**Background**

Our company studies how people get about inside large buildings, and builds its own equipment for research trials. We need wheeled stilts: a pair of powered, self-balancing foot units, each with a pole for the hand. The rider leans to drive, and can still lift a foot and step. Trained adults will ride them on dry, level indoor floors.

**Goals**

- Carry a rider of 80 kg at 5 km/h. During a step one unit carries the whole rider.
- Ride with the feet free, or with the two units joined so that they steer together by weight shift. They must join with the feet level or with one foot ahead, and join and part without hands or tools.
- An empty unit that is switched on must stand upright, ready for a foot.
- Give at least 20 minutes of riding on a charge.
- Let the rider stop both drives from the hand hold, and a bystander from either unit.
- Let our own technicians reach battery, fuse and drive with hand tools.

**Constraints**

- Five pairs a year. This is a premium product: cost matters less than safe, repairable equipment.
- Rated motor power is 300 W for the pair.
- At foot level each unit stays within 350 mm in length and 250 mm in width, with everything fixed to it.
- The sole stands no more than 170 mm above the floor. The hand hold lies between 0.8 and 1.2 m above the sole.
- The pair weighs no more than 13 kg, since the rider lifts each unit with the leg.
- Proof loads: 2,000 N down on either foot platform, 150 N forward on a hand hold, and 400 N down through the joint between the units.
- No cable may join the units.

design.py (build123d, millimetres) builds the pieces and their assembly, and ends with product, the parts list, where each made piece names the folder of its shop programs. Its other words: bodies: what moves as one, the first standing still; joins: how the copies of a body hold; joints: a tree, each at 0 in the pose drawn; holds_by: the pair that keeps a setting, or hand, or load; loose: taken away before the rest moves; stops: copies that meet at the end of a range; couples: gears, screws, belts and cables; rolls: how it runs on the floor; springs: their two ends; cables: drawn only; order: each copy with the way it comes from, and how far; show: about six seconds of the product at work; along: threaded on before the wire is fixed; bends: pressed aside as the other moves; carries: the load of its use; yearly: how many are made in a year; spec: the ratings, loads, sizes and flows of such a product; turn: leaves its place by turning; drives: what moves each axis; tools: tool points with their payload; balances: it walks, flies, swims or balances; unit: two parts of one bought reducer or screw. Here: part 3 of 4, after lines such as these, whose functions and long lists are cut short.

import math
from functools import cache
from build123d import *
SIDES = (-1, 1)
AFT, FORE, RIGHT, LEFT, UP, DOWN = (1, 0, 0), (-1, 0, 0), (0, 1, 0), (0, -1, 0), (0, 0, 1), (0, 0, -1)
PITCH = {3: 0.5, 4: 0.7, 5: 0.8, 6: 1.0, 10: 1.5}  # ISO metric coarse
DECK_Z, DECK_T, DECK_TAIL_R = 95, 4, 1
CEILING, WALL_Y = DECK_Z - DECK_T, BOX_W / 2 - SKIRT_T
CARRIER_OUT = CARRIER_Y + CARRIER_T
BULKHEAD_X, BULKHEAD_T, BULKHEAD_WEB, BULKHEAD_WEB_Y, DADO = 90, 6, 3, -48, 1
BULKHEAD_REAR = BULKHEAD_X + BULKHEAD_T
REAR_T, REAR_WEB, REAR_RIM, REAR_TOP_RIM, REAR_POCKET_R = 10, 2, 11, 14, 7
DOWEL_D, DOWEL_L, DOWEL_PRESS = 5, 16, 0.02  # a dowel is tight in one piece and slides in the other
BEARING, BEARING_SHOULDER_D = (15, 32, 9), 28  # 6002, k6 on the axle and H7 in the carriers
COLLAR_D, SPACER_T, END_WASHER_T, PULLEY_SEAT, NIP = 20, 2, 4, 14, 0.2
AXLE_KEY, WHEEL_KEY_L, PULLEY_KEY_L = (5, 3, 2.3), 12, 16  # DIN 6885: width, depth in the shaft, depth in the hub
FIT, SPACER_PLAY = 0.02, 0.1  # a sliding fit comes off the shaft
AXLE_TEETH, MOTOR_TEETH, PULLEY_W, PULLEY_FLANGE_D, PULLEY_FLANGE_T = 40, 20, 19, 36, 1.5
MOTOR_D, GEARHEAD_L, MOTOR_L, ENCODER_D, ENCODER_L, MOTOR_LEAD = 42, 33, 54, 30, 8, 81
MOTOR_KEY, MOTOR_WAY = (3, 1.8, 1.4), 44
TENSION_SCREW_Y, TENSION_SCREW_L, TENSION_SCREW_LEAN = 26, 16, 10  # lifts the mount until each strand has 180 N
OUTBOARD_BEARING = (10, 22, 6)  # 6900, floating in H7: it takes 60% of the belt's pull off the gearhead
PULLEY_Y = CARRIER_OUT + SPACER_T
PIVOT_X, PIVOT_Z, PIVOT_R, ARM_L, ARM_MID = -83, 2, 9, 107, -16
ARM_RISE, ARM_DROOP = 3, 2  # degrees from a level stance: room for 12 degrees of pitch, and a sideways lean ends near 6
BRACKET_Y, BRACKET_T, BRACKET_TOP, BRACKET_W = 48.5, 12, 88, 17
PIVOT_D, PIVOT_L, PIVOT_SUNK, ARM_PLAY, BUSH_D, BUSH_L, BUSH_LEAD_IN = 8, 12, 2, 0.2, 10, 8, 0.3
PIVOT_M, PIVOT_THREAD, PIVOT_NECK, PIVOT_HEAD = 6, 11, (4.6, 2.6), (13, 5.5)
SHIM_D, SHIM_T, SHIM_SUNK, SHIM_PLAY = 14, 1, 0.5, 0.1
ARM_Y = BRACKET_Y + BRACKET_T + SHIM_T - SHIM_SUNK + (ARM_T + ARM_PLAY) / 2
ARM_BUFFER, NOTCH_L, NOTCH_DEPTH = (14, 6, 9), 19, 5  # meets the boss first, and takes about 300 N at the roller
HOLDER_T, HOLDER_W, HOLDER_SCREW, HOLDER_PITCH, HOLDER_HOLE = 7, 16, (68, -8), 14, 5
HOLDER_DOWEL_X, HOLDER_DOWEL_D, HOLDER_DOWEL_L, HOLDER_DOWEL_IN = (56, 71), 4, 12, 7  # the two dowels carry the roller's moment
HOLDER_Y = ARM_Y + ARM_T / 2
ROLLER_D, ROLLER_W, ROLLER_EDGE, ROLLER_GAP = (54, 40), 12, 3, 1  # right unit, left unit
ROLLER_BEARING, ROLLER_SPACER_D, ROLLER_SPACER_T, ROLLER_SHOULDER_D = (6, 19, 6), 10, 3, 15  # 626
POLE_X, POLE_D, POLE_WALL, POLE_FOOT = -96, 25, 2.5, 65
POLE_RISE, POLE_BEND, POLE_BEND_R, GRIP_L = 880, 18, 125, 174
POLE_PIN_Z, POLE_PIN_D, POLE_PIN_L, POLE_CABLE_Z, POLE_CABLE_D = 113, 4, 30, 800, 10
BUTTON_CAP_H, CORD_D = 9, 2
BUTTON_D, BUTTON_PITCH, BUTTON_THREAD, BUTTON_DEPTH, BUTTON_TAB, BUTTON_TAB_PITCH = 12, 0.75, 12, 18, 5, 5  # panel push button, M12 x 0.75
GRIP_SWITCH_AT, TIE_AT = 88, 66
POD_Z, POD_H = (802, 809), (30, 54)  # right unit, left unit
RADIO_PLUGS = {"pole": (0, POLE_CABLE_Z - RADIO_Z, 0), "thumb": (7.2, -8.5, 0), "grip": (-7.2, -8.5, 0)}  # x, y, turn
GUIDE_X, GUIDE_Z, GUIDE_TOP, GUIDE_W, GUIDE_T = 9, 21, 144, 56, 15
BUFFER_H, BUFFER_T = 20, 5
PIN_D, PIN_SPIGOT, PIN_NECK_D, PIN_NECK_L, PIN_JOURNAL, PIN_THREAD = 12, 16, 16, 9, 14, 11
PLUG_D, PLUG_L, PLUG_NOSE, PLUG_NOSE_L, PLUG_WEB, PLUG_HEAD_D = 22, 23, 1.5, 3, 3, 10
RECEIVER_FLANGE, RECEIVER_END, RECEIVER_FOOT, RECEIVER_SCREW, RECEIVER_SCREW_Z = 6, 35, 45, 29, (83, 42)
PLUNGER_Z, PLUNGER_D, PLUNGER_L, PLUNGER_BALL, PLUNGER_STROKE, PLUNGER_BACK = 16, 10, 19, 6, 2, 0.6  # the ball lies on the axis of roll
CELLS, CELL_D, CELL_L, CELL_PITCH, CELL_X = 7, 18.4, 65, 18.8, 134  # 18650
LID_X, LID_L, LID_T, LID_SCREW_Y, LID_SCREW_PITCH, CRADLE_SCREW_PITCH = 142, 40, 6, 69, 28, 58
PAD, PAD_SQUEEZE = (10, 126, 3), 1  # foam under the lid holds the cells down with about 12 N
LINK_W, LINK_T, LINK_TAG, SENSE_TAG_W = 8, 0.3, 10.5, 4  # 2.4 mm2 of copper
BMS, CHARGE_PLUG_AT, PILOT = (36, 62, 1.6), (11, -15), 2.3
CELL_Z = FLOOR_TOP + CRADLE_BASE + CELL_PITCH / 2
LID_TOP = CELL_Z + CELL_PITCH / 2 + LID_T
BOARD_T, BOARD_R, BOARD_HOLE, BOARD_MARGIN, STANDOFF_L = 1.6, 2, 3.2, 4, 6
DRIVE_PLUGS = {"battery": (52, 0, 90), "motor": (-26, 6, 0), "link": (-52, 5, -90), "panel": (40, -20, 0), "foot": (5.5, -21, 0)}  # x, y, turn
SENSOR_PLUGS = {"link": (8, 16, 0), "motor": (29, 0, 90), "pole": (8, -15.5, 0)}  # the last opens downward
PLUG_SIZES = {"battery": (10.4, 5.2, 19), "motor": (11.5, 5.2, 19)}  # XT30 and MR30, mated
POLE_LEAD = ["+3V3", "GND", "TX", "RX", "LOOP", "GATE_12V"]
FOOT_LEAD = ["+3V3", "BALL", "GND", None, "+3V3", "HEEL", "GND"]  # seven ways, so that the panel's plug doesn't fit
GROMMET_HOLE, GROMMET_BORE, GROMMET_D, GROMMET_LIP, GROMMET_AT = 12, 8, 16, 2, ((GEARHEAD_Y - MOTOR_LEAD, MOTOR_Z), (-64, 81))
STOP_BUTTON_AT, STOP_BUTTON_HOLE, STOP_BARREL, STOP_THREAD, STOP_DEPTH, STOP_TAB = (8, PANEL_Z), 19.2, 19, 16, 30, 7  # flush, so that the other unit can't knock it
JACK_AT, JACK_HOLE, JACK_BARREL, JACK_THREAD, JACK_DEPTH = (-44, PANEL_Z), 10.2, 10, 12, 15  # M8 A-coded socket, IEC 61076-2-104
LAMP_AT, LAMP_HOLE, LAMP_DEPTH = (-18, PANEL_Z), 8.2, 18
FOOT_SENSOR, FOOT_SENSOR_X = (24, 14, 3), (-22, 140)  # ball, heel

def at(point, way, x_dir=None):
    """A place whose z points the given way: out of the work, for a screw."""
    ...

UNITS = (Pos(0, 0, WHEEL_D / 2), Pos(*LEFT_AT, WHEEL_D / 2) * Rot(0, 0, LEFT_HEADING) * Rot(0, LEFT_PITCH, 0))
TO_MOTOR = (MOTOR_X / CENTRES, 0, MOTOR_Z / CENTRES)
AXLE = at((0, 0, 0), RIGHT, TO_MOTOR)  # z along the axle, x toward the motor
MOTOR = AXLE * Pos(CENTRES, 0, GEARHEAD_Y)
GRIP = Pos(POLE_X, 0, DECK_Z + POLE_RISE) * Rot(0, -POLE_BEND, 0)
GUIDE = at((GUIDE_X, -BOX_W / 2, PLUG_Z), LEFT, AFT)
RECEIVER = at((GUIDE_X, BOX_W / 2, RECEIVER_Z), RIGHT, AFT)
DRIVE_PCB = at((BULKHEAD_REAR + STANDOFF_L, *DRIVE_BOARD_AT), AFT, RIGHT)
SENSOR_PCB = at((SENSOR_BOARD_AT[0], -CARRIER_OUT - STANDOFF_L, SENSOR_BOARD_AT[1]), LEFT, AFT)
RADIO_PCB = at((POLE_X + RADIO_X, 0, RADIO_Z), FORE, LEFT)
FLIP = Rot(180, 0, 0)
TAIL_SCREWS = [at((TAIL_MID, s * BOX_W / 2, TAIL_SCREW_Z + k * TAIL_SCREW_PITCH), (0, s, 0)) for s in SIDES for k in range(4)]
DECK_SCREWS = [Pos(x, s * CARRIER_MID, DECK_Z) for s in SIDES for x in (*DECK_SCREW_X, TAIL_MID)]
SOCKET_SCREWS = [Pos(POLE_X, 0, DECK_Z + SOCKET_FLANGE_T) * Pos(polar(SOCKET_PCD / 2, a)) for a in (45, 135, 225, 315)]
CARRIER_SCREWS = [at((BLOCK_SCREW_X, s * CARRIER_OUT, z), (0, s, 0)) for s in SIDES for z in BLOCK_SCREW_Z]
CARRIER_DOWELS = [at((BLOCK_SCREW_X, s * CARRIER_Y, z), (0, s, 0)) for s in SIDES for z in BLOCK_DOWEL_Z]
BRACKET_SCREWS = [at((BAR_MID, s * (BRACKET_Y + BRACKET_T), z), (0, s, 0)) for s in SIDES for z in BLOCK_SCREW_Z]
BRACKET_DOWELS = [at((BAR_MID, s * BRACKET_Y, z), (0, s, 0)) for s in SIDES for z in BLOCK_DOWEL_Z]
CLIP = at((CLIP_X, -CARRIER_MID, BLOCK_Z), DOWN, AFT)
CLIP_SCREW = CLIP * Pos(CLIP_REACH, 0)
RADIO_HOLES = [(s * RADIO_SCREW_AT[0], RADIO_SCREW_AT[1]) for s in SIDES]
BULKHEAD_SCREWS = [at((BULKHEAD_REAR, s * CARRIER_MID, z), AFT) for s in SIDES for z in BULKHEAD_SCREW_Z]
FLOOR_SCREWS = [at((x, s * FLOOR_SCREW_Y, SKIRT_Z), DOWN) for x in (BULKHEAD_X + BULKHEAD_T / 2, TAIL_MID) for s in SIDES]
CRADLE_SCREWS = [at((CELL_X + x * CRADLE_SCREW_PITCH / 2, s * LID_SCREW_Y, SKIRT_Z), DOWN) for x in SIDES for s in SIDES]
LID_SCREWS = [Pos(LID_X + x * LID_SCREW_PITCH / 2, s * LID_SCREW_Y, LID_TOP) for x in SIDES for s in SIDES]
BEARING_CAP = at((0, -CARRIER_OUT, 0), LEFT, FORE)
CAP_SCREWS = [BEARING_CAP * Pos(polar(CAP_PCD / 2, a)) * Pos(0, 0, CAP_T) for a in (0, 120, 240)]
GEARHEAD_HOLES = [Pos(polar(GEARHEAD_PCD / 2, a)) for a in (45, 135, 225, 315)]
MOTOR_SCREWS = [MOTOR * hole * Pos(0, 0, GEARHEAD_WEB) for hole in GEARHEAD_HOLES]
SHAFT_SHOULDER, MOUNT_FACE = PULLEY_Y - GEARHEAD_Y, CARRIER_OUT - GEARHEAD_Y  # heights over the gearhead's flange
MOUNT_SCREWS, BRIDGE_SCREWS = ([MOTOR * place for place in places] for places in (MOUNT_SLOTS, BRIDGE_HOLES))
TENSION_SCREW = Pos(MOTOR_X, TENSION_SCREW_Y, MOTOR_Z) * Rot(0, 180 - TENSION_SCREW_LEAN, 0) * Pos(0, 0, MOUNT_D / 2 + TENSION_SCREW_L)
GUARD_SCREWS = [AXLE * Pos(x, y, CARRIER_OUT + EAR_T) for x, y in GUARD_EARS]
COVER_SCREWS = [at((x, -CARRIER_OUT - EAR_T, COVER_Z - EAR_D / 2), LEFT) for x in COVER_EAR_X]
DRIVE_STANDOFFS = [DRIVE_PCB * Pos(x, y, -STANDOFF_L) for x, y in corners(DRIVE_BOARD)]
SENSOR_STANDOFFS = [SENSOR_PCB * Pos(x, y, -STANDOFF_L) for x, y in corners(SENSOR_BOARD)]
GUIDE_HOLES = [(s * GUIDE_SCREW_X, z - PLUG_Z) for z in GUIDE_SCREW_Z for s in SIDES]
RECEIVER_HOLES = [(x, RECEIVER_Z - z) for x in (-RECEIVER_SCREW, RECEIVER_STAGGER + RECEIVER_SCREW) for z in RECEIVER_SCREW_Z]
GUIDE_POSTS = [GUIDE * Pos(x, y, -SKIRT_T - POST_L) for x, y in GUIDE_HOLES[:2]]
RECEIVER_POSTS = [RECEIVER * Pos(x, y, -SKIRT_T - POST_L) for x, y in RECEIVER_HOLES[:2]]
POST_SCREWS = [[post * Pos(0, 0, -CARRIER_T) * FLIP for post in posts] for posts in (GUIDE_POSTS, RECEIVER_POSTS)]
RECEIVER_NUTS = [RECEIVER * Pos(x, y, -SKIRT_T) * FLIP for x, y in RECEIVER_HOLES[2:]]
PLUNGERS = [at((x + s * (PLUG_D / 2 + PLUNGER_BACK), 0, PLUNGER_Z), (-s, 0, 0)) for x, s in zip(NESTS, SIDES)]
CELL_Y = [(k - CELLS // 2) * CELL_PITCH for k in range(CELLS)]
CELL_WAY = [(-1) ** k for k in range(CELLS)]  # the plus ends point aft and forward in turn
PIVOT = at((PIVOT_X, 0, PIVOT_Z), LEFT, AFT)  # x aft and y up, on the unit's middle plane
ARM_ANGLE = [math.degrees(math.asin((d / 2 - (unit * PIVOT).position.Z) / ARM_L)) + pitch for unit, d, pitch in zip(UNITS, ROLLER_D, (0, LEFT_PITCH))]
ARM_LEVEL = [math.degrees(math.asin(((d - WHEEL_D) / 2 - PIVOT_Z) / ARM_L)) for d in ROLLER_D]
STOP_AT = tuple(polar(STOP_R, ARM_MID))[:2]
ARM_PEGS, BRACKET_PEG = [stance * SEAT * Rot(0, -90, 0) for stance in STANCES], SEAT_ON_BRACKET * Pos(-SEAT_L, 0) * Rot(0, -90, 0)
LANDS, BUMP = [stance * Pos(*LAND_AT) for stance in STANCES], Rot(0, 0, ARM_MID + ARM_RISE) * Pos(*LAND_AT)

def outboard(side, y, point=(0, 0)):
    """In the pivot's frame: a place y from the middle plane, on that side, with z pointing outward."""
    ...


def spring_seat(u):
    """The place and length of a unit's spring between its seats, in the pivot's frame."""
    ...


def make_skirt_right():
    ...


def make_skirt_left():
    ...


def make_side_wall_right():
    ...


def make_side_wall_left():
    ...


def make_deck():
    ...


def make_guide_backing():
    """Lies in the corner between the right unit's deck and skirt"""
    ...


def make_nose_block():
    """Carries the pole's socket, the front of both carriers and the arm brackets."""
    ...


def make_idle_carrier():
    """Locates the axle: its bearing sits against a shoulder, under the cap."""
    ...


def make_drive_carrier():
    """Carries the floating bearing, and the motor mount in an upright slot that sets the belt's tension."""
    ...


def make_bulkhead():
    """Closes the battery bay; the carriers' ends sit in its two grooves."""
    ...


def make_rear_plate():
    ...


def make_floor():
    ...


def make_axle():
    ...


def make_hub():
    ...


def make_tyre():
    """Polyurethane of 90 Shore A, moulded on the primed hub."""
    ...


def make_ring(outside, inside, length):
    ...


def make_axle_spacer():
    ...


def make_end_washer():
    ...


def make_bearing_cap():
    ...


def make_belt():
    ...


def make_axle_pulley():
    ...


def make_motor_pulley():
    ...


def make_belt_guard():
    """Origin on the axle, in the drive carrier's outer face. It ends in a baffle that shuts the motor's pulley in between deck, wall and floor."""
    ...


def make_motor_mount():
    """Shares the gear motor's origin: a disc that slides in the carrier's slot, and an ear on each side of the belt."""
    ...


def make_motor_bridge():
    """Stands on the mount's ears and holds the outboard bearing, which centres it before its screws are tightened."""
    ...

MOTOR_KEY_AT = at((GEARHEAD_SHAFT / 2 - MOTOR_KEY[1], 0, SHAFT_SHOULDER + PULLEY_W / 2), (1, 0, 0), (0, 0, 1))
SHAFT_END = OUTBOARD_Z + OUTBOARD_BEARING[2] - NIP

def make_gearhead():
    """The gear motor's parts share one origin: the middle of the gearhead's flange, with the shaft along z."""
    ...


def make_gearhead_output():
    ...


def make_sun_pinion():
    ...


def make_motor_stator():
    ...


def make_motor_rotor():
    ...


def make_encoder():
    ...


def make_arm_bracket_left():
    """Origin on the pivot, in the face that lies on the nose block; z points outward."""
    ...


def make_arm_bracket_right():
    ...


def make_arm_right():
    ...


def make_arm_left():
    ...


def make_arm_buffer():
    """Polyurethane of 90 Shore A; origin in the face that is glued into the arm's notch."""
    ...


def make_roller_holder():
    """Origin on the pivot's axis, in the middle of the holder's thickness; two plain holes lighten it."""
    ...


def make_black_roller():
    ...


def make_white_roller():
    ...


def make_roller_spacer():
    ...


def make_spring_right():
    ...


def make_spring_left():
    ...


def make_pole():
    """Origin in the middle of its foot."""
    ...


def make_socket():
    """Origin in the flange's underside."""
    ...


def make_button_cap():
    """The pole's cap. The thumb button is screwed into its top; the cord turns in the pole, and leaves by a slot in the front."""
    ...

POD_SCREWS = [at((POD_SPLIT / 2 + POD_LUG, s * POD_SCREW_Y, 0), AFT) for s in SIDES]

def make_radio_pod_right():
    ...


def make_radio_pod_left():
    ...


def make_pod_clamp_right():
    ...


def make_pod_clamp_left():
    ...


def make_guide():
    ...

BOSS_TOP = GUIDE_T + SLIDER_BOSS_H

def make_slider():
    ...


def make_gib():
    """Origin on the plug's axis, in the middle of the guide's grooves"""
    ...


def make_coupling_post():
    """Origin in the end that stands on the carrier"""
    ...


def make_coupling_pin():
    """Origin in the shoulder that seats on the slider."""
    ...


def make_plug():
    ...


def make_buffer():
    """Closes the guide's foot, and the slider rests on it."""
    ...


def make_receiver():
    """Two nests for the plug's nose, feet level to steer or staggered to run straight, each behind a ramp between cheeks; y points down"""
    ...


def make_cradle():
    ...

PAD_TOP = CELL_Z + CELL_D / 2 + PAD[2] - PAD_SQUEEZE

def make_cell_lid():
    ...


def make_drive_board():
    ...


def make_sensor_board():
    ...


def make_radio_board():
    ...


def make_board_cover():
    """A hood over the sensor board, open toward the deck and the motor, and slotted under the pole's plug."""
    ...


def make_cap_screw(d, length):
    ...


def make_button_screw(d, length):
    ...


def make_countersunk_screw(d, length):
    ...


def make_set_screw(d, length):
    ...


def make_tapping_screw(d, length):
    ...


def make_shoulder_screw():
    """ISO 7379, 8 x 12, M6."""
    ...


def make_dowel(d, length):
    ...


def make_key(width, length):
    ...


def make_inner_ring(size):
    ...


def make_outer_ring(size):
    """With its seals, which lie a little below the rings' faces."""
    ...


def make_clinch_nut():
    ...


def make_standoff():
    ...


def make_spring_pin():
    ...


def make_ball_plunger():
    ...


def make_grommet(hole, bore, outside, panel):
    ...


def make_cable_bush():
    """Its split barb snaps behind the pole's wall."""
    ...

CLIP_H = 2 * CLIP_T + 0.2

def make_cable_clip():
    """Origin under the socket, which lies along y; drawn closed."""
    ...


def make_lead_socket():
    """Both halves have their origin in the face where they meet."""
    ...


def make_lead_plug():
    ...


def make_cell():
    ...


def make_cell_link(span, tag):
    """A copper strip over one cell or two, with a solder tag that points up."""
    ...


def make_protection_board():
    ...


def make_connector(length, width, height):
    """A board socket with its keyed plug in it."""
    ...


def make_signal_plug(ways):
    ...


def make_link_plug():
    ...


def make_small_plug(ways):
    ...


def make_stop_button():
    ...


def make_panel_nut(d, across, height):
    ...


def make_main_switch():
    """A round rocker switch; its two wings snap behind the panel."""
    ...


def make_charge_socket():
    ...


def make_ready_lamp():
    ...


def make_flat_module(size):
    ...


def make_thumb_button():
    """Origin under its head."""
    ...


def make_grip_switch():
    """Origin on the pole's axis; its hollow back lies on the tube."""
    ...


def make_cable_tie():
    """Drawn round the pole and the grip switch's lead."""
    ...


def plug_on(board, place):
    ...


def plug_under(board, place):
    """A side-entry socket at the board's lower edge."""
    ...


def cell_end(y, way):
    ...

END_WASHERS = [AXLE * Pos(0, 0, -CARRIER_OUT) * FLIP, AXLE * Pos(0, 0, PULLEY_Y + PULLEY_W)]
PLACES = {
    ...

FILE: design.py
    "End washer": END_WASHERS,
    "End screw": [place * Pos(0, 0, END_WASHER_T) for place in END_WASHERS],
    "Bearing cap": [BEARING_CAP],
    "Axle pulley": [AXLE * Pos(0, 0, PULLEY_Y)],
    "Motor pulley": [MOTOR * Pos(0, 0, SHAFT_SHOULDER)],
    "Motor key": [MOTOR * MOTOR_KEY_AT],
    "Pulley washer": [MOTOR * Pos(0, 0, SHAFT_END + NIP)],
    "Pulley screw": [MOTOR * Pos(0, 0, SHAFT_END + NIP + 1)],
    "Belt": [AXLE * Pos(0, 0, PULLEY_Y + PULLEY_W / 2)],
    "Belt guard": [AXLE * Pos(0, 0, CARRIER_OUT)],
    "Arm bracket left": [PIVOT * Pos(0, 0, BRACKET_Y)],
    "Arm bracket right": [PIVOT * Pos(0, 0, -BRACKET_Y)],
    "Pivot screw": [PIVOT * outboard(s, BRACKET_Y + BRACKET_T - PIVOT_SUNK) for s in SIDES],
    "Pivot shim": [PIVOT * outboard(s, BRACKET_Y + BRACKET_T - SHIM_SUNK, spot) for s in SIDES for spot in ((0, 0), STOP_AT)],
    "Stop screw": [PIVOT * outboard(s, BRACKET_Y + BRACKET_T - PIVOT_SUNK, STOP_AT) for s in SIDES],
    "Bracket peg": [PIVOT * Pos(0, 0, -s * ARM_Y) * BRACKET_PEG for s in SIDES],
    "Frame dowel": [place * Pos(0, 0, -DOWEL_L / 2) for place in CARRIER_DOWELS + BRACKET_DOWELS],
    "Pole": [Pos(POLE_X, 0, POLE_FOOT)],
    "Socket": [Pos(POLE_X, 0, DECK_Z)],
    "Cable bush": [at((POLE_X + POLE_D / 2, 0, POLE_CABLE_Z), AFT)],
    "Cable clip": [CLIP],
    "Clip washer": [CLIP_SCREW * Pos(0, 0, CLIP_H)],
    "Clip screw": [CLIP_SCREW * Pos(0, 0, CLIP_H + 0.8)],
    "Pole pin": [at((POLE_X, POLE_PIN_L / 2, POLE_PIN_Z), RIGHT, AFT)],
    "Cell": [at((CELL_X - way * CELL_L / 2, y, CELL_Z), (way, 0, 0)) for y, way in zip(CELL_Y, CELL_WAY)],
    "Cell link": [cell_end(y + CELL_PITCH / 2, way) for y, way in zip(CELL_Y[:-1], CELL_WAY)],
    "Cell tab": [cell_end(CELL_Y[0], -1), cell_end(CELL_Y[-1], 1)],
    "Cell pad": [Pos(LID_X, 0, PAD_TOP - PAD[2] / 2)],
    "Protection board": [Pos(LID_X, 0, LID_TOP)],
    "Charge plug": [Pos(LID_X, 0, LID_TOP) * Pos(*CHARGE_PLUG_AT, BMS[2]) * Rot(0, 0, 90)],
    "Drive board": [DRIVE_PCB],
    "Sensor board": [SENSOR_PCB],
    "Standoff": DRIVE_STANDOFFS + SENSOR_STANDOFFS,
    "Board screw": [place * Pos(0, 0, STANDOFF_L + BOARD_T) for place in DRIVE_STANDOFFS + SENSOR_STANDOFFS],
    "Battery plug": [plug_on(DRIVE_PCB, DRIVE_PLUGS["battery"])],
    "Motor plug": [plug_on(DRIVE_PCB, DRIVE_PLUGS["motor"])],
    "Panel plug": [plug_on(DRIVE_PCB, DRIVE_PLUGS["panel"])],
    "Link plug": [plug_on(DRIVE_PCB, DRIVE_PLUGS["link"]), plug_on(SENSOR_PCB, SENSOR_PLUGS["link"])],
    "Foot plug": [plug_on(DRIVE_PCB, DRIVE_PLUGS["foot"])],
    "Encoder plug": [plug_on(SENSOR_PCB, SENSOR_PLUGS["motor"])],
    "Pole plug": [plug_under(SENSOR_PCB, SENSOR_PLUGS["pole"])],
    "Grommet": [at((BULKHEAD_REAR, y, z), AFT) for y, z in GROMMET_AT],
    "Foot sensor": [Pos(x, 0, CEILING - FOOT_SENSOR[2] / 2) for x in FOOT_SENSOR_X],
    "Radio board": [RADIO_PCB],
    "Radio screw": [RADIO_PCB * Pos(x, y, BOARD_T) for x, y in RADIO_HOLES],
    "Radio plug": [plug_on(RADIO_PCB, RADIO_PLUGS["pole"])],
    "Thumb plug": [plug_on(RADIO_PCB, RADIO_PLUGS["thumb"])],
    "Grip plug": [plug_on(RADIO_PCB, RADIO_PLUGS["grip"])],
    "Tail screw": TAIL_SCREWS, "Deck screw": DECK_SCREWS, "Socket screw": SOCKET_SCREWS, "Carrier screw": CARRIER_SCREWS, "Bracket screw": BRACKET_SCREWS,
    "Bulkhead screw": BULKHEAD_SCREWS, "Floor screw": FLOOR_SCREWS, "Cradle screw": CRADLE_SCREWS, "Lid screw": LID_SCREWS, "Cap screw": CAP_SCREWS,
    "Motor screw": MOTOR_SCREWS, "Mount screw": MOUNT_SCREWS, "Bridge screw": BRIDGE_SCREWS, "Tension screw": [TENSION_SCREW], "Guard screw": GUARD_SCREWS, "Cover screw": COVER_SCREWS,
}
ROLLER_AT = (ARM_L, 0)
ROLLER_BEARING_Y = HOLDER_Y - ROLLER_SPACER_T - ROLLER_BEARING[2]
ON_ARM = {  # in the arm's frame, for the unit u and the side s
    "Arm bush": lambda u, s: [outboard(s, ARM_Y - BUSH_L / 2)],
    "Arm peg": lambda u, s: [Pos(0, 0, -s * ARM_Y) * ARM_PEGS[u]],
    "Arm buffer": lambda u, s: [LANDS[u] * Pos(0, -NOTCH_DEPTH, -s * ARM_Y)],
    "Roller holder": lambda u, s: [Pos(0, 0, -s * (HOLDER_Y + HOLDER_T / 2))],
    "Holder screw": lambda u, s: [outboard(s, HOLDER_Y + HOLDER_T, HOLDER_SCREW)],
    "Holder dowel": lambda u, s: [outboard(s, HOLDER_Y - HOLDER_DOWEL_IN, (x, 0)) for x in HOLDER_DOWEL_X],
    "Roller spacer": lambda u, s: [outboard(s, HOLDER_Y - ROLLER_SPACER_T, ROLLER_AT)],
    "Roller bearing inner ring": lambda u, s: [outboard(s, ROLLER_BEARING_Y, ROLLER_AT)],
    "Roller bearing outer ring": lambda u, s: [outboard(s, ROLLER_BEARING_Y, ROLLER_AT)],
    "Roller screw": lambda u, s: [outboard(s, ROLLER_BEARING_Y, ROLLER_AT) * FLIP],
}
ARMS = [unit * PIVOT * Rot(0, 0, angle) for unit, angle in zip(UNITS, ARM_ANGLE)]
PODS = [unit * Pos(POLE_X, 0, z) for unit, z in zip(UNITS, POD_Z)]
POLE_TOP = GRIP * Pos(0, 0, GRIP_L)
PIN_AT = GUIDE * Pos(0, 0, BOSS_TOP)


def fitted(name, piece):
    """Every copy of a piece that both units have: the right unit's first."""
    if name in ON_ARM:
        return [arm * place * piece for u, arm in enumerate(ARMS) for s in SIDES for place in ON_ARM[name](u, s)]
    return [unit * place * piece for unit in UNITS for place in PLACES[name]]


def arms(u, piece):
    return [ARMS[u] * Pos(0, 0, -s * ARM_Y) * piece for s in SIDES]


def rollers(u, piece):
    return [ARMS[u] * outboard(s, HOLDER_Y - ROLLER_GAP, ROLLER_AT) * FLIP * piece for s in SIDES]


def springs(u, piece):
    return [UNITS[u] * PIVOT * Pos(0, 0, -s * ARM_Y) * spring_seat(u)[0] * piece for s in SIDES]


if __name__ == "__main__":
    right, left = UNITS

    assembly = Compound(children=[
        right * make_skirt_right(),  # Skirt right-1
        left * make_skirt_left(),  # Skirt left-1
        right * make_side_wall_right(),  # Side wall right-1
        left * make_side_wall_left(),  # Side wall left-1
        *fitted("Deck", make_deck()),  # Deck
        *fitted("Deck screw", make_countersunk_screw(4, 12)),  # Deck screw
        *fitted("Tail screw", make_button_screw(3, 8)),  # Tail screw
        *fitted("Nose block", make_nose_block()),  # Nose block
        *fitted("Idle carrier", make_idle_carrier()),  # Idle carrier
        *fitted("Drive carrier", make_drive_carrier()),  # Drive carrier
        *fitted("Frame dowel", make_dowel(DOWEL_D, DOWEL_L)),  # Frame dowel
        *fitted("Carrier screw", make_cap_screw(4, 20)),  # Carrier screw
        *fitted("Bulkhead", make_bulkhead()),  # Bulkhead
        *fitted("Bulkhead screw", make_button_screw(4, 12)),  # Bulkhead screw
        *fitted("Rear plate", make_rear_plate()),  # Rear plate
        *fitted("Floor", make_floor()),  # Floor
        *fitted("Floor screw", make_button_screw(3, 8)),  # Floor screw
        *fitted("Axle", make_axle()),  # Axle
        *fitted("Hub", make_hub()),  # Hub
        *fitted("Tyre", make_tyre()),  # Tyre
        *fitted("Wheel key", make_key(AXLE_KEY[0], WHEEL_KEY_L)),  # Wheel key
        *fitted("Pulley key", make_key(AXLE_KEY[0], PULLEY_KEY_L)),  # Pulley key
        *fitted("Axle spacer", make_axle_spacer()),  # Axle spacer
        *fitted("Axle bearing inner ring", make_inner_ring(BEARING)),  # Axle bearing inner ring
        *fitted("Axle bearing outer ring", make_outer_ring(BEARING)),  # Axle bearing outer ring
        *fitted("Bearing cap", make_bearing_cap()),  # Bearing cap
        *fitted("Cap screw", make_button_screw(3, 10)),  # Cap screw
        *fitted("End washer", make_end_washer()),  # End washer
        *fitted("End screw", make_countersunk_screw(5, 16)),  # End screw
        *fitted("Gearhead", make_gearhead()),  # Gearhead
        *fitted("Gearhead output", make_gearhead_output()),  # Gearhead output
        *fitted("Sun pinion", make_sun_pinion()),  # Sun pinion
        *fitted("Motor stator", make_motor_stator()),  # Motor stator
        *fitted("Motor rotor", make_motor_rotor()),  # Motor rotor
        *fitted("Encoder", make_encoder()),  # Encoder
        *fitted("Motor screw", make_button_screw(4, 12)),  # Motor screw
        *fitted("Motor mount", make_motor_mount()),  # Motor mount
        *fitted("Mount screw", make_button_screw(5, 16)),  # Mount screw
        *fitted("Tension screw", make_set_screw(5, TENSION_SCREW_L)),  # Tension screw
        *fitted("Motor bridge", make_motor_bridge()),  # Motor bridge
        *fitted("Bridge screw", make_button_screw(4, 30)),  # Bridge screw
        *fitted("Outboard bearing inner ring", make_inner_ring(OUTBOARD_BEARING)),  # Outboard bearing inner ring
        *fitted("Outboard bearing outer ring", make_outer_ring(OUTBOARD_BEARING)),  # Outboard bearing outer ring
        *fitted("Motor key", make_key(MOTOR_KEY[0], PULLEY_KEY_L)),  # Motor key
        *fitted("Motor pulley", make_motor_pulley()),  # Motor pulley
        *fitted("Pulley washer", make_ring(12, 4.3, 1)),  # Pulley washer
        *fitted("Pulley screw", make_button_screw(4, 10)),  # Pulley screw
        *fitted("Axle pulley", make_axle_pulley()),  # Axle pulley
        *fitted("Belt", make_belt()),  # Belt
        *fitted("Belt guard", make_belt_guard()),  # Belt guard
        *fitted("Guard screw", make_button_screw(3, 10)),  # Guard screw
        *fitted("Arm bracket left", make_arm_bracket_left()),  # Arm bracket left
        *fitted("Arm bracket right", make_arm_bracket_right()),  # Arm bracket right
        *fitted("Bracket screw", make_cap_screw(5, 20)),  # Bracket screw
        *fitted("Bracket peg", make_button_screw(5, 20)),  # Bracket peg
        *fitted("Stop screw", make_shoulder_screw()),  # Stop screw
        *fitted("Pivot screw", make_shoulder_screw()),  # Pivot screw
        *fitted("Pivot shim", make_ring(SHIM_D, PIVOT_D + SHIM_PLAY, SHIM_T)),  # Pivot shim
        *arms(0, make_arm_right()),  # Arm right
        *arms(1, make_arm_left()),  # Arm left
        *fitted("Arm bush", make_ring(BUSH_D, PIVOT_D + FIT, BUSH_L)),  # Arm bush
        *fitted("Arm peg", make_cap_screw(3, 8)),  # Arm peg
        *fitted("Arm buffer", make_arm_buffer()),  # Arm buffer
        *springs(0, make_spring_right()),  # Spring right
        *springs(1, make_spring_left()),  # Spring left
        *fitted("Roller holder", make_roller_holder()),  # Roller holder
        *fitted("Holder screw", make_button_screw(5, 14)),  # Holder screw
        *fitted("Holder dowel", make_dowel(HOLDER_DOWEL_D, HOLDER_DOWEL_L)),  # Holder dowel
        *fitted("Roller spacer", make_roller_spacer()),  # Roller spacer
        *fitted("Roller bearing inner ring", make_inner_ring(ROLLER_BEARING)),  # Roller bearing inner ring
        *fitted("Roller bearing outer ring", make_outer_ring(ROLLER_BEARING)),  # Roller bearing outer ring
        *fitted("Roller screw", make_button_screw(6, 16)),  # Roller screw
        *rollers(0, make_black_roller()),  # Black roller
        *rollers(1, make_white_roller()),  # White roller
        *fitted("Pole", make_pole()),  # Pole
        *fitted("Socket", make_socket()),  # Socket
        *fitted("Pole pin", make_spring_pin()),  # Pole pin
        *fitted("Cable bush", make_cable_bush()),  # Cable bush
        *fitted("Lead socket", make_lead_socket()),  # Lead socket
        *fitted("Lead plug", make_lead_plug()),  # Lead plug
        *fitted("Cable clip", make_cable_clip()),  # Cable clip
        *fitted("Clip washer", make_ring(9, 4.3, 0.8)),  # Clip washer
        *fitted("Clip screw", make_button_screw(4, 10)),  # Clip screw
        *fitted("Socket screw", make_cap_screw(3, 16)),  # Socket screw
        *[unit * POLE_TOP * make_button_cap() for unit in UNITS],  # Button cap
        *[unit * POLE_TOP * Pos(0, 0, BUTTON_CAP_H) * make_thumb_button() for unit in UNITS],  # Thumb button
        right * GRIP * Pos(0, 0, GRIP_SWITCH_AT) * make_grip_switch(),  # Grip switch-1
        right * GRIP * Pos(0, 0, TIE_AT) * make_cable_tie(),  # Cable tie-1
        PODS[0] * make_radio_pod_right(),  # Radio pod right-1
        PODS[1] * make_radio_pod_left(),  # Radio pod left-1
        PODS[0] * make_pod_clamp_right(),  # Pod clamp right-1
        PODS[1] * make_pod_clamp_left(),  # Pod clamp left-1
        *[pod * place * make_tapping_screw(2.2, 13) for pod in PODS for place in POD_SCREWS],  # Pod screw
        *fitted("Radio board", make_radio_board()),  # Radio board
        *fitted("Radio screw", make_tapping_screw(2.2, 6.5)),  # Radio screw
        *fitted("Radio plug", make_small_plug(len(POLE_LEAD))),  # Radio plug
        *fitted("Thumb plug", make_small_plug(2)),  # Thumb plug
        *fitted("Grip plug", make_small_plug(3)),  # Grip plug
        right * GUIDE * make_guide(),  # Guide-1
        right * GUIDE * make_slider(),  # Slider-1
        *[right * GUIDE * Pos(0, 0, GUIDE_T / 2) * Rot(0, turn, 0) * make_gib() for turn in (0, 180)],  # Gib
        right * GUIDE * make_buffer(),  # Buffer-1
        right * PIN_AT * make_coupling_pin(),  # Coupling pin-1
        right * PIN_AT * Pos(0, 0, PIN_NECK_L) * make_plug(),  # Plug-1
        right * PIN_AT * Pos(0, 0, PIN_NECK_L + PIN_JOURNAL + PLUG_WEB) * make_cap_screw(5, 12),  # Plug screw-1
        *[right * GUIDE * Pos(x, y, GUIDE_T + BUFFER_T) * make_button_screw(4, 30) for x, y in GUIDE_HOLES[:2]],  # Buffer screw
        *[right * GUIDE * Pos(x, y, GUIDE_T) * make_button_screw(4, 25) for x, y in GUIDE_HOLES[2:]],  # Guide screw
        left * RECEIVER * make_receiver(),  # Receiver-1
        *[left * RECEIVER * Pos(x, y, RECEIVER_FLANGE) * make_cap_screw(4, 16) for x, y in RECEIVER_HOLES],  # Receiver screw
        *[left * RECEIVER * place * make_ball_plunger() for place in PLUNGERS],  # Ball plunger
        *[left * place * make_clinch_nut() for place in RECEIVER_NUTS],  # Clinch nut
        right * make_guide_backing(),  # Guide backing-1
        *[unit * place * make_coupling_post() for unit, posts in zip(UNITS, (GUIDE_POSTS, RECEIVER_POSTS)) for place in posts],  # Coupling post
        *[unit * place * make_countersunk_screw(4, 20) for unit, screws in zip(UNITS, POST_SCREWS) for place in screws],  # Post screw
        *fitted("Cradle", make_cradle()),  # Cradle
        *fitted("Cradle screw", make_tapping_screw(2.9, 9.5)),  # Cradle screw
        *fitted("Cell", make_cell()),  # Cell
        *fitted("Cell link", make_cell_link(CELL_PITCH, SENSE_TAG_W)),  # Cell link
        *fitted("Cell tab", make_cell_link(0, LINK_W)),  # Cell tab
        *fitted("Cell lid", make_cell_lid()),  # Cell lid
        *fitted("Cell pad", make_flat_module(PAD)),  # Cell pad
        *fitted("Lid screw", make_tapping_screw(2.9, 22)),  # Lid screw
        *fitted("Protection board", make_protection_board()),  # Protection board
        *fitted("Charge plug", make_signal_plug(2)),  # Charge plug
        *fitted("Drive board", make_drive_board()),  # Drive board
        *fitted("Sensor board", make_sensor_board()),  # Sensor board
        *fitted("Standoff", make_standoff()),  # Standoff
        *fitted("Board screw", make_button_screw(3, 5)),  # Board screw
        *fitted("Board cover", make_board_cover()),  # Board cover
        *fitted("Cover screw", make_button_screw(3, 10)),  # Cover screw
        *fitted("Battery plug", make_connector(*PLUG_SIZES["battery"])),  # Battery plug
        *fitted("Motor plug", make_connector(*PLUG_SIZES["motor"])),  # Motor plug
        *fitted("Link plug", make_link_plug()),  # Link plug
        *fitted("Encoder plug", make_signal_plug(8)),  # Encoder plug
        *fitted("Pole plug", make_signal_plug(len(POLE_LEAD))),  # Pole plug
        *fitted("Foot plug", make_signal_plug(len(FOOT_LEAD))),  # Foot plug
        *fitted("Panel plug", make_signal_plug(6)),  # Panel plug
        *fitted("Grommet", make_grommet(GROMMET_HOLE, GROMMET_BORE, GROMMET_D, BULKHEAD_WEB)),  # Grommet
        *fitted("Foot sensor", make_flat_module(FOOT_SENSOR)),  # Foot sensor
        *fitted("Stop button", make_stop_button()),  # Stop button
        *fitted("Stop button nut", make_panel_nut(STOP_BARREL, 22, 3)),  # Stop button nut
        *fitted("Main switch", make_main_switch()),  # Main switch
        *fitted("Charge socket", make_charge_socket()),  # Charge socket
        *fitted("Charge socket nut", make_panel_nut(JACK_BARREL, 12, 2.5)),  # Charge socket nut
        *fitted("Ready lamp", make_ready_lamp()),  # Ready lamp
        *fitted("Ready lamp nut", make_panel_nut(8, 10, 2)),  # Ready lamp nut
    ])


# ---------------------------------------------------------------- the product

def own(u, *names):
    """The copies of these pieces in the unit u."""
    count = lambda name: len(PLACES[name]) if name in PLACES else len(SIDES) * len(ON_ARM[name](u, 1)) if name in ON_ARM else 2
    return [f"{name}-{u * count(name) + k + 1}" for name in names for k in range(count(name))]


def on_arm(u, k, *names):
    """Their copies on the left (0) or the right (1) arm of the unit u."""
    return [copy for name in names for copies in [own(u, name)] for copy in copies[k * len(copies) // 2:(k + 1) * len(copies) // 2]]


def point(place, *local):
    return list((place * Pos(*local)).position)


def way(place, direction):
    return list((place * Pos(*direction)).position - place.position)


def made(material, finish, *names):
    return {name: {"folder": name.lower().replace(" ", "_"), "material": material, "finish": finish} for name in names}


def standard(size, *names, finish="stainless steel"):
    return {name: {"bought": size, "finish": finish} for name in names}


def bought(what, material, finish, grams, *threads, **more):
    return {"bought": what, "material": material, "finish": finish, "grams": grams, **({"threads": list(threads)} if threads else {}), **more}


def thread(male, d, start, end, pitch=None, x=0, y=0):
    return {"male": male, "d": d, "pitch": pitch or PITCH[d], "from": [x, y, start], "to": [x, y, end]}


BRIGHT, BLACK = "satin aluminium", "black anodised"
GEAR_MOTOR = "brushless servo motor 42 mm 24 V 150 W, 37.5 mN m/A, 0.24 ohm, with planetary gearbox 8:1, Hall sensors and 500-line encoder"
STOP = "flush latching push button with a 19 mm barrel and nut, changeover contact, 5 A"
SHOULDER_SCREW = "shoulder screw 8 x 12, M6, ISO 7379, 12.9, oiled"
JACK = "circular connector M8 A, 3 pins, panel, front mount, 60 V, 3 A"
IN_LINE = "round keyed in-line connector, 6-pole, push-pull, sealed, moulded on its leads, 10 x 48, 30 V 2 A"
LAMP = "panel indicator lamp 8 mm, LED, 12 V DC, green"
# Every screw in metal goes in with medium threadlocker. Holder and roller screws are of class 10.9.
PIECES = {
    **made("aluminium 5052-H32", BRIGHT, "Skirt right", "Skirt left", "Side wall right", "Side wall left", "Deck", "Floor"),
    **made("aluminium 6061-T6", BRIGHT, "Nose block", "Bulkhead", "Rear plate", "Pole", "Socket", "Guide", "Slider", "Receiver", "Button cap", "Coupling post", "Guide backing"),
    **made("aluminium 6061-T6", BLACK, "Idle carrier", "Drive carrier", "Bearing cap", "Hub", "End washer", "Motor mount", "Motor bridge"),
    **made("aluminium 7075-T6", BLACK, "Arm bracket left", "Arm bracket right", "Arm right", "Arm left", "Roller holder"),
    **made("alloy steel 42CrMo4", "blackened steel", "Axle"),
    **made("stainless steel 303", "stainless steel", "Axle spacer", "Roller spacer", "Coupling pin"),
    **made("stainless steel 304", "stainless steel", "Spring right", "Spring left"),
    **made("TPU", "#45484a rubber", "Tyre", "Arm buffer"),
    **made("acetal (POM)", "black plastic", "Black roller", "Plug"),
    **made("acetal (POM)", "white plastic", "White roller", "Buffer", "Gib"),
    **made("PA12", "black plastic", "Belt guard", "Board cover", "Cradle", "Cell lid"),
    **made("PA12", "white plastic", "Radio pod right", "Radio pod left", "Pod clamp right", "Pod clamp left"),
    **made("FR4", "green plastic", "Drive board", "Sensor board", "Radio board"),
    **standard("ISO10642 M4x12", "Deck screw"),
    **standard("ISO10642 M4x20", "Post screw"),
    **standard("ISO10642 M5x16", "End screw"),
    **standard("ISO7380 M3x5", "Board screw"),
    **standard("ISO7380 M3x8", "Tail screw", "Floor screw"),
    **standard("ISO7380 M3x10", "Cap screw"),
    **standard("ISO7380 M3x10", "Guard screw", "Cover screw", finish="blackened steel"),
    **standard("ISO7380 M4x10", "Pulley screw", "Clip screw"),
    **standard("ISO7089 M4", "Clip washer"),
    **standard("ISO7380 M4x12", "Bulkhead screw", "Motor screw"),
    **standard("ISO7380 M4x25", "Guide screw"),
    **standard("ISO7380 M4x30", "Buffer screw", "Bridge screw"),
    **standard("ISO7380 M5x14", "Holder screw", finish="zinc steel"),
    **standard("ISO7380 M5x16", "Mount screw"),
    **standard("ISO7380 M5x20", "Bracket peg", finish="blackened steel"),
    **standard("ISO7380 M6x16", "Roller screw", finish="zinc steel"),
    **standard("ISO4026 M5x16", "Tension screw"),
    **standard("ISO4762 M3x8", "Arm peg"),
    **standard("ISO4762 M3x16", "Socket screw"),
    **standard("ISO4762 M4x16", "Receiver screw"),
    **standard("ISO4762 M4x20", "Carrier screw"),
    **standard("ISO4762 M5x12", "Plug screw", finish="blackened steel"),
    **standard("ISO4762 M5x20", "Bracket screw"),
    **standard("TAPPING 2.2x6.5", "Radio screw"),
    **standard("TAPPING 2.2x13", "Pod screw"),
    **standard("TAPPING 2.9x9.5", "Cradle screw"),
    **standard("TAPPING 2.9x22", "Lid screw"),
    **standard("CLINCH M4", "Clinch nut"),
    **standard("BEARING 6002", "Axle bearing inner ring", "Axle bearing outer ring", finish="steel"),
    **standard("BEARING 626", "Roller bearing inner ring", "Roller bearing outer ring", finish="steel"),
    **standard("BEARING 6900", "Outboard bearing inner ring", "Outboard bearing outer ring", finish="steel"),
    "Cell": bought("lithium-ion cell 18650, 3.6 V 2.8 Ah, 35 A discharge, 6 A charge, 20 milliohm, sleeved steel can", "mild steel", "#9a7cc4 plastic", 46),
    "Gearhead": bought(GEAR_MOTOR, "steel", "steel", 190, *[thread(False, 4, 0, -9, x=hole.position.X, y=hole.position.Y) for hole in GEARHEAD_HOLES]),
    "Gearhead output": bought(GEAR_MOTOR, "steel", "steel", 80, thread(False, 4, SHAFT_END, SHAFT_END - 11)),
    "Sun pinion": bought(GEAR_MOTOR, "steel", "steel", 1.3),
    "Motor stator": bought(GEAR_MOTOR, "steel and copper", "black paint", 300),
    "Motor rotor": bought(GEAR_MOTOR, "steel and neodymium", "steel", 90),
    "Encoder": bought(GEAR_MOTOR, "PBT-GF30", "grey plastic", 15),
    "Belt": bought("timing belt GT3 5MGT, 15 wide, endless, 325 long, 65 teeth, 420 N working tension", "rubber", "black rubber", 19, flexible=True),
    "Axle pulley": bought("timing pulley 5MGT, 40 teeth, 15 mm belt, webbed, bore 14, keyway", "aluminium 6061", "aluminium", 96),
    "Motor pulley": bought("timing pulley 5MGT, 20 teeth, 15 mm belt, flanged, with hub, bore 10, keyway", "aluminium 7075", "aluminium", 35),
    "Wheel key": bought("parallel key DIN6885 A 5 x 5 x 12, steel C45", "steel C45", "bright steel", 2.1),
    "Pulley key": bought("parallel key DIN6885 A 5 x 5 x 16, steel C45", "steel C45", "bright steel", 2.9),
    "Motor key": bought("parallel key DIN6885 A 3 x 3 x 16, steel C45", "steel C45", "bright steel", 1.1),
    "Pulley washer": bought("large or penny washer ISO7093 M4, 12 x 1, zinc steel", "mild steel", "zinc steel", 0.8),
    "Frame dowel": bought("hardened dowel pin 5 m6 x 16, steel, ISO 8734", "hardened steel, 60 HRC", "ground steel", 2.47),
    "Holder dowel": bought("hardened dowel pin 4 m6 x 12, steel, ISO 8734", "hardened steel, 60 HRC", "ground steel", 1.18),
    **{name: bought(SHOULDER_SCREW, "alloy steel 12.9", finish, 11.9, thread(True, PIVOT_M, -PIVOT_NECK[1], -PIVOT_THREAD)) for name, finish in (("Pivot screw", "bright steel"), ("Stop screw", "blackened steel"))},
    "Pivot shim": bought("shim ring 8 x 14 x 1, steel, DIN 988", "steel", "steel", 0.8),
    "Arm bush": bought("wrapped composite bush 8 x 10 x 8", "mild steel strip with sintered bronze and PTFE lining", "tin-plated steel", 1.7),
    "Pole pin": bought("slotted spring pin ISO 8752 4 x 30, heavy duty, 11.24 kN", "spring steel", "oiled spring steel", 1.77),
    "Ball plunger": bought("ball plunger M10 x 19, slot, steel, 20 to 40 N", "mild steel", "blackened steel", 9.8, thread(True, PLUNGER_D, 0, -PLUNGER_L)),
    "Standoff": bought("brass hexagon standoff, male-female, M3 x 6 with a stud of 6, 5.5 across flats", "brass", "brass", 1.41, thread(True, 3, 0, -6), thread(False, 3, STANDOFF_L, 1.5)),
    "Grommet": bought("rubber grommet for a 12 mm hole, 12 x 8, 3 mm panel", "rubber", "black rubber", 1.03, flexible=True),
    "Cable bush": bought("snap-in cable bush for a 10 mm hole, bore 8, nylon", "PA6", "black plastic", 0.2, flexible=True),
    "Cable clip": bought("nylon P-clip 10 mm, 10 wide, M4, black", "PA6", "black plastic", 0.85, flexible=True),
    **{name: bought(IN_LINE, "PA6", "black plastic", 2.5) for name in ("Lead socket", "Lead plug")},
    "Cell pad": bought("self-adhesive EPDM foam strip 10 x 3, 126 long", "foam", "black rubber", 0.5),
    "Cable tie": bought("cable tie 2.5 x 160, nylon, 80 N", "pa66", "natural white nylon", 0.4, flexible=True),
    "Cell link": bought("pre-cut copper cell strip 8 x 0.3, two cells, nickel-plated, with solder tag, 30 A", "copper", "nickel", 0.65),
    "Cell tab": bought("pre-cut copper cell strip 8 x 0.3, one cell, nickel-plated, with full-width solder tag, 30 A", "copper", "nickel", 0.35),
    "Protection board": bought("programmable battery protection board 7S 30 A with balancing, thermistor and a separate charge port, fused at 3 A, with its own voltage limit", "FR4", "green plastic", 14),
    "Battery plug": bought("XT30 connector, board socket and cable plug, 2-pole, 30 A", "PA6", "yellow plastic", 3),
    "Motor plug": bought("MR30 keyed motor connector, board socket and cable plug, 3-pole, 15 A continuous, 30 A peak", "PA6", "yellow plastic", 4),
    **{f"{name} plug": bought(f"JST PH connector, board socket and cable plug, {ways}-pole, 2 A", "PA6", "white plastic", round(0.15 * ways, 1))
       for name, ways in (("Encoder", 8), ("Foot", 7), ("Panel", 6), ("Charge", 2))},
    "Link plug": bought("JST PHD connector, board socket and cable plug, 18-pole, 3 A", "PA6", "white plastic", 2),
    "Pole plug": bought("JST PH connector, side-entry board socket and cable plug, 6-pole, 2 A", "PA6", "white plastic", 0.9),
    **{f"{name} plug": bought(f"JST SH connector, board socket and cable plug, {ways}-pole, 1 A", "PA6", "white plastic", round(0.04 * ways, 1))
       for name, ways in (("Radio", 6), ("Thumb", 2), ("Grip", 3))},
    "Foot sensor": bought("bonded strain gauge sensor with amplifier, 3.3 V 5 mA", "FR4", "#b5651d plastic", 2),
    "Thumb button": bought("panel push button 12 mm, latching, flush, 2 A", "stainless steel 304", "stainless steel", 5.8, thread(True, BUTTON_D, 0, -BUTTON_THREAD, BUTTON_PITCH)),
    "Grip switch": bought("adhesive grip switch with lead, momentary, 24 V 50 mA", "PA6", "#c0281e plastic", 2),
    "Stop button": bought(STOP, "stainless steel 304", "stainless steel", 25.2, thread(True, STOP_BARREL, 0, -STOP_THREAD, 1)),
    "Stop button nut": bought(STOP, "brass", "nickel", 4.2, thread(False, STOP_BARREL, -REAR_WEB, -REAR_WEB - 3, 1)),
    "Main switch": bought("round rocker switch, hole 20, on-off, 6 A 250 V", "PA6", "black plastic", 5.7),
    "Charge socket": bought(JACK, "brass", "nickel", 6.2, thread(True, JACK_BARREL, 0, -JACK_THREAD, 0.75)),
    "Charge socket nut": bought(JACK, "brass", "nickel", 1, thread(False, JACK_BARREL, -REAR_WEB, -REAR_WEB - 2.5, 0.75)),
    "Ready lamp": bought(LAMP, "brass", "nickel", 4.2, thread(True, 8, 0, 2 - LAMP_DEPTH, 0.75)),
    "Ready lamp nut": bought(LAMP, "brass", "nickel", 0.6, thread(False, 8, -REAR_WEB, -REAR_WEB - 2, 0.75)),
}

HANDS = ("right", "left")
SIDE_NAMES = ("left", "right")
ROLLER_NAMES = ("Black roller", "White roller")
WHEEL_PARTS = ("Axle", "Hub", "Tyre", "Wheel key", "Pulley key", "Axle spacer", "Axle bearing inner ring", "End washer", "End screw", "Axle pulley")
OUTPUT_PARTS = ("Gearhead output", "Motor key", "Motor pulley", "Outboard bearing inner ring", "Pulley washer", "Pulley screw")
ROTOR_PARTS = ("Motor rotor", "Sun pinion")
ARM_PARTS = [name for name in ON_ARM if name != "Roller bearing outer ring"]
FRAME_PARTS = [name for name in PLACES if name not in WHEEL_PARTS + OUTPUT_PARTS + ROTOR_PARTS] + ["Pod screw", "Coupling post", "Post screw"]
RECEIVER_SCREWS = [f"Receiver screw-{k + 1}" for k in range(len(RECEIVER_HOLES))]
FITTINGS = (["Button cap-1", "Thumb button-1", "Grip switch-1", "Cable tie-1", "Guide-1", "Guide backing-1", "Buffer-1", *own(0, "Buffer screw", "Guide screw")],
            ["Button cap-2", "Thumb button-2", "Receiver-1", *RECEIVER_SCREWS, *own(0, "Ball plunger", "Clinch nut")])


def arm_copies(u):
    return own(0, f"Arm {HANDS[u]}")


def unit_bodies(u):
    hand = HANDS[u]
    handed = [f"{name} {hand}-1" for name in ("Skirt", "Side wall", "Radio pod", "Pod clamp")] + own(0, f"Spring {hand}")
    bodies = {f"{hand} unit": own(u, *FRAME_PARTS) + handed + FITTINGS[u],
              f"{hand} wheels": own(u, *WHEEL_PARTS), f"{hand} gearhead": own(u, *OUTPUT_PARTS), f"{hand} rotor": own(u, *ROTOR_PARTS)}
    for k, side in enumerate(SIDE_NAMES):
        bodies[f"{hand} unit {side} arm"] = [arm_copies(u)[k], *on_arm(u, k, *ARM_PARTS)]
        bodies[f"{hand} unit {side} roller"] = [f"{ROLLER_NAMES[u]}-{k + 1}", own(u, "Roller bearing outer ring")[k]]
    return bodies


def arm_range(u):
    return [round(ARM_LEVEL[u] + swing - ARM_ANGLE[u], 2) for swing in (-ARM_DROOP, ARM_RISE)]


def unit_joints(u):
    hand, unit = HANDS[u], UNITS[u]
    hinge = lambda body, on, where, **more: {"name": body, "type": "hinge", "on": on, "moves": body, "at": where, "axis": way(unit, LEFT), **more}
    joints = [hinge(f"{hand} wheels", f"{hand} unit", point(unit, 0, 0, 0)),
              hinge(f"{hand} gearhead", f"{hand} unit", point(unit * MOTOR, 0, 0, 0)),
              hinge(f"{hand} rotor", f"{hand} unit", point(unit * MOTOR, 0, 0, -GEARHEAD_L - MOTOR_L / 2))]
    for s, side in zip(SIDES, SIDE_NAMES):
        arm = f"{hand} unit {side} arm"
        joints += [hinge(arm, f"{hand} unit", point(ARMS[u], 0, 0, -s * ARM_Y), range=arm_range(u), lifted=True),
                   hinge(f"{hand} unit {side} roller", arm, point(ARMS[u], ARM_L, 0, -s * (ROLLER_BEARING_Y + ROLLER_BEARING[2] / 2)))]
    return joints


def unit_joins(u):
    hand, one = HANDS[u], lambda name, k=0: own(u, name)[k]
    skirt, wall = f"Skirt {hand}-1", f"Side wall {hand}-1"
    cells = own(u, "Cell")
    joins = [[skirt, wall, "weld"], [skirt, one("Deck"), "weld"], [wall, one("Deck"), "weld"],  # TIG from outside, dressed flush
             *([[nut, wall, "press"] for nut in own(0, "Clinch nut")] if u else [["Guide backing-1", one("Deck"), "weld"]]),
             *[[dowel, one("Nose block"), "press"] for dowel in own(u, "Frame dowel")],
             *[[sensor, one("Deck"), "glue"] for sensor in own(u, "Foot sensor")],
             *[[link, cell, "weld"] for k, link in enumerate(own(u, "Cell link")) for cell in cells[k:k + 2]],  # laser welds
             [one("Cell tab"), cells[0], "weld"], [one("Cell tab", 1), cells[-1], "weld"],
             [one("Protection board"), one("Cell lid"), "glue"], [one("Cell pad"), one("Cell lid"), "glue"], [one("Main switch"), one("Rear plate"), "snap"],
             *[[grommet, one("Bulkhead"), "snap"] for grommet in own(u, "Grommet")],
             [one("Pole pin"), one("Socket"), "press"], [one("Pole pin"), one("Pole"), "press"], [one("Pole"), one("Socket"), "glue"], [one("Cable bush"), one("Pole"), "snap"],
             [f"Radio pod {hand}-1", one("Pole"), "clamp"], [f"Pod clamp {hand}-1", one("Pole"), "clamp"],
             [FITTINGS[u][0], one("Pole"), "glue"], [one("Cable clip"), one("Lead socket"), "clamp"],
             *[[plug, one(f"{board} board"), "solder"] for board, plugs in zip(("Drive", "Sensor", "Radio"), board_plugs(u)) for plug in plugs],
             [one("Charge plug"), one("Protection board"), "solder"]]
    for k, arm in enumerate(arm_copies(u)):
        joins += [[one("Tyre", k), one("Hub", k), "overmould"], [one("Axle bearing inner ring", k), one("Axle"), "press"],
                  *[[copy, arm, "press"] for copy in on_arm(u, k, "Arm bush", "Holder dowel")], [one("Arm buffer", k), arm, "glue"],
                  *[[shim, one(f"Arm bracket {SIDE_NAMES[k]}"), "glue"] for shim in on_arm(u, k, "Pivot shim")],
                  [one("Roller bearing outer ring", k), f"{ROLLER_NAMES[u]}-{k + 1}", "press"]]
    return joins


def board_plugs(u):
    link = own(u, "Link plug")
    return own(u, "Battery plug", "Motor plug", "Panel plug", "Foot plug") + link[:1], own(u, "Encoder plug", "Pole plug") + link[1:], own(u, "Radio plug", "Thumb plug", "Grip plug")

def unit_order(u):
    """The groups that are built aside, and the steps that put the unit together."""
    hand, unit, one = HANDS[u], UNITS[u], lambda name, k=0: [own(u, name)[k]]
    every = lambda *names: own(u, *names)
    put = lambda copies, direction, travel=30, frame=unit: {"put": copies, "from": way(frame, direction), "travel": travel}
    first = lambda copies: {"put": copies}
    group = lambda name, *steps: {"group": f"{hand} {name}", "steps": list(steps)}
    built = lambda name: [f"@{hand} {name}"]
    bearing = lambda name, k: one(f"{name} bearing inner ring", k) + one(f"{name} bearing outer ring", k)
    skirt, wall, pod = [f"Skirt {hand}-1"], [f"Side wall {hand}-1"], [f"Radio pod {hand}-1"]
    cells, links, dowels, deck_screws = every("Cell"), every("Cell link"), every("Frame dowel"), every("Deck screw")
    posts = [put(every("Coupling post"), (LEFT, RIGHT)[u]), put(every("Post screw"), (RIGHT, LEFT)[u])]
    groups = [group(f"wheel {k + 1}", first(one("Hub", k)), {"put": one("Tyre", k), "in_place": "poured"}) for k in (0, 1)]
    for k, (s, side) in enumerate(zip(SIDES, SIDE_NAMES)):
        out, into, peg = (0, s, 0), (0, -s, 0), ARMS[u] * ARM_PEGS[u]
        groups += [
            group(f"{side} roller", first([f"{ROLLER_NAMES[u]}-{k + 1}"]), put(bearing("Roller", k), into)),
            group(f"{side} arm", first([arm_copies(u)[k]]), put(on_arm(u, k, "Arm bush", "Holder dowel"), out), put(one("Arm buffer", k), (0, 1, 0), frame=ARMS[u] * LANDS[u]),
                  put(one("Roller holder", k), out), put(one("Holder screw", k), out), put(one("Roller spacer", k), into), put(built(f"{side} roller"), into), put(one("Roller screw", k), into),
                  put(one("Arm peg", k), UP, frame=peg), put([f"Spring {hand}-{k + 1}"], UP, frame=peg)),
            # The arm goes on hanging down, with its spring slack; the stop screw and the bracket's peg then make the spring captive
            group(f"{side} suspension", first(one(f"Arm bracket {side}")), put(on_arm(u, k, "Pivot shim"), out), put(built(f"{side} arm"), out),
                  put(on_arm(u, k, "Pivot screw", "Stop screw"), out), put(one("Bracket peg", k), UP, frame=unit * PIVOT * BRACKET_PEG))]
    groups += [
        group("axle", first(every("Axle")), put(every("Wheel key"), TO_MOTOR), put(built("wheel 1"), LEFT, 40), put(built("wheel 2"), RIGHT, 60), put(one("Axle spacer"), LEFT), put(one("Axle spacer", 1), RIGHT, 40)),
        group("idle side", first(every("Idle carrier")), put(bearing("Axle", 0), LEFT), put(every("Bearing cap"), LEFT), put(every("Cap screw"), LEFT), put(every("Standoff")[4:], LEFT),
              *(posts if u == 0 else [])),
        group("drive side", first(every("Drive carrier")), put(every("Motor mount"), RIGHT), put(one("Mount screw"), RIGHT), *(posts if u == 1 else [])),
        group("gear motor", first(every("Gearhead", "Gearhead output", "Sun pinion", "Motor stator", "Motor rotor", "Encoder")), put(every("Motor key"), TO_MOTOR)),
        group("belt set", first(every("Motor pulley")), {"put": every("Belt"), "in_place": "wound"}),  # the endless belt is looped over its pulleys
        group("drive card", first(every("Drive board")), put(board_plugs(u)[0], AFT)),
        group("sensor card", first(every("Sensor board")), put(board_plugs(u)[1], LEFT)),
        group("pack", first(cells[:1]), put(one("Cell tab"), FORE), *[step for k, link in enumerate(links) for step in (put([link], (CELL_WAY[k], 0, 0)), put([cells[k + 1]], UP))], put(one("Cell tab", 1), AFT)),
        group("panel", first(every("Rear plate")), put(every("Stop button"), AFT, 50), put(every("Main switch", "Charge socket", "Ready lamp"), AFT, 40),
              put(every("Stop button nut", "Charge socket nut", "Ready lamp nut"), FORE, 50)),
        group("lid", first(every("Cell lid")), put(every("Cell pad"), DOWN)),
        group("battery bay", first(every("Floor")), put(every("Cradle"), UP), put(every("Cradle screw"), DOWN), put(built("pack"), UP), put(built("lid"), UP), put(every("Lid screw"), UP),
              put(every("Protection board"), UP), put(every("Charge plug"), UP)),
        group("shell", first(skirt), put(wall, RIGHT), put(every("Deck"), UP), put(own(0, "Clinch nut"), LEFT, 10) if u else put(["Guide backing-1"], DOWN), put(every("Foot sensor"), DOWN)),
        group("stilt", first(every("Pole")), put(every("Cable bush"), AFT)),
        group("lead end", first(every("Lead socket")), put(every("Cable clip"), LEFT)),
        group("radio card", first(every("Radio board")), put(board_plugs(u)[2], FORE)),
        # The leads are plugged in with the board in the hand; their spare length then goes back into the pole
        group("radio", first(pod), put(built("radio card"), FORE, 40), put(every("Radio screw"), FORE, 40)),
        group("cap", first([f"Button cap-{u + 1}"]), put([f"Thumb button-{u + 1}"], UP, frame=unit * GRIP)),
    ]
    steps = [
        first(every("Nose block")), put(dowels[0:2] + dowels[4:6], LEFT), put(dowels[2:4] + dowels[6:8], RIGHT),
        put(built("idle side"), LEFT), put(every("Carrier screw")[:2], LEFT), put(built("axle"), RIGHT, 90), put(one("End washer"), LEFT), put(one("End screw"), LEFT),
        put(built("drive side"), RIGHT, 40), put(every("Carrier screw")[2:], RIGHT), put(bearing("Axle", 1), RIGHT, 40),
        put(every("Bulkhead"), AFT), put(every("Bulkhead screw"), AFT), put(every("Grommet"), LEFT), put(every("Standoff")[:4], AFT),
        put(built("gear motor"), LEFT, 130), put(every("Motor screw"), RIGHT), put(one("Axle spacer", 2), RIGHT), put(every("Pulley key"), TO_MOTOR, 10),
        put(every("Axle pulley"), RIGHT), put(built("belt set"), RIGHT), put(every("Motor bridge"), RIGHT), put(bearing("Outboard", 0), RIGHT), put(every("Bridge screw"), RIGHT, 35),
        put(one("End washer", 1) + every("Pulley washer"), RIGHT), put(one("End screw", 1) + every("Pulley screw"), RIGHT),
        # The first mount screw stays finger-tight until the tension screw has set the belt
        put(every("Tension screw"), UP, frame=unit * TENSION_SCREW), put(one("Mount screw", 1), RIGHT),
        put(every("Belt guard"), RIGHT), put(every("Guard screw"), RIGHT),
        # The sensor board's three plugs are mated before its cover goes on
        put(built("sensor card"), LEFT), put(every("Board screw")[4:], LEFT), put(every("Board cover"), LEFT, 45), put(every("Cover screw"), LEFT),
        put(built("lead end"), DOWN), put(every("Clip washer"), DOWN), put(every("Clip screw"), DOWN),
        put(built("drive card"), AFT), put(every("Board screw")[:4], AFT),
        put(built("left suspension"), LEFT), put(every("Bracket screw")[:2], LEFT), put(built("right suspension"), RIGHT), put(every("Bracket screw")[2:], RIGHT),
        put(built("shell"), UP, 100), put(deck_screws[:3] + deck_screws[4:7], UP),
        # The foot sensors are plugged in at the drive board's lower edge through the open bay, then the battery through the open tail, then the rear plate on its loops of lead
        put(built("battery bay"), DOWN, 50), put(every("Floor screw")[:2], DOWN), put(built("panel"), AFT, 60),
        put(every("Floor screw")[2:], DOWN), put(deck_screws[3::4], UP), put(every("Tail screw")[:4], LEFT), put(every("Tail screw")[4:], RIGHT),
        put(every("Socket"), UP, 50), put(every("Socket screw"), UP, 60), put(built("stilt"), UP, 80), put(every("Pole pin"), RIGHT, 40),
        # The pole's lead is drawn up the pole by its small plug, and its round one is pushed in under the nose
        put(every("Lead plug"), RIGHT, 10),
    ]
    radio = [put(built("radio"), AFT), put([f"Pod clamp {hand}-1"], FORE), put(every("Pod screw"), AFT, 45)]
    if u:
        return groups, steps + [put(built("cap"), UP, frame=unit * GRIP), *radio,
                                put(["Receiver-1"], RIGHT), put(RECEIVER_SCREWS, RIGHT, 35), put(["Ball plunger-1"], FORE, 20), put(["Ball plunger-2"], AFT, 20)]
    groups += [group("coupler", first(["Slider-1"]), put(["Coupling pin-1"], LEFT), put(["Plug-1"], LEFT), put(["Plug screw-1"], LEFT), put(["Gib-1"], AFT), put(["Gib-2"], FORE)),
               group("coupling", first(["Guide-1"]), put(built("coupler"), DOWN, 80), put(["Buffer-1"], LEFT))]
    return groups, steps + [put(built("cap"), UP, frame=unit * GRIP), put(["Grip switch-1"], FORE, frame=unit * GRIP), {"put": ["Cable tie-1"], "in_place": "tied"}, *radio,
                            put(built("coupling"), LEFT), put(own(0, "Buffer screw", "Guide screw"), LEFT, 35)]
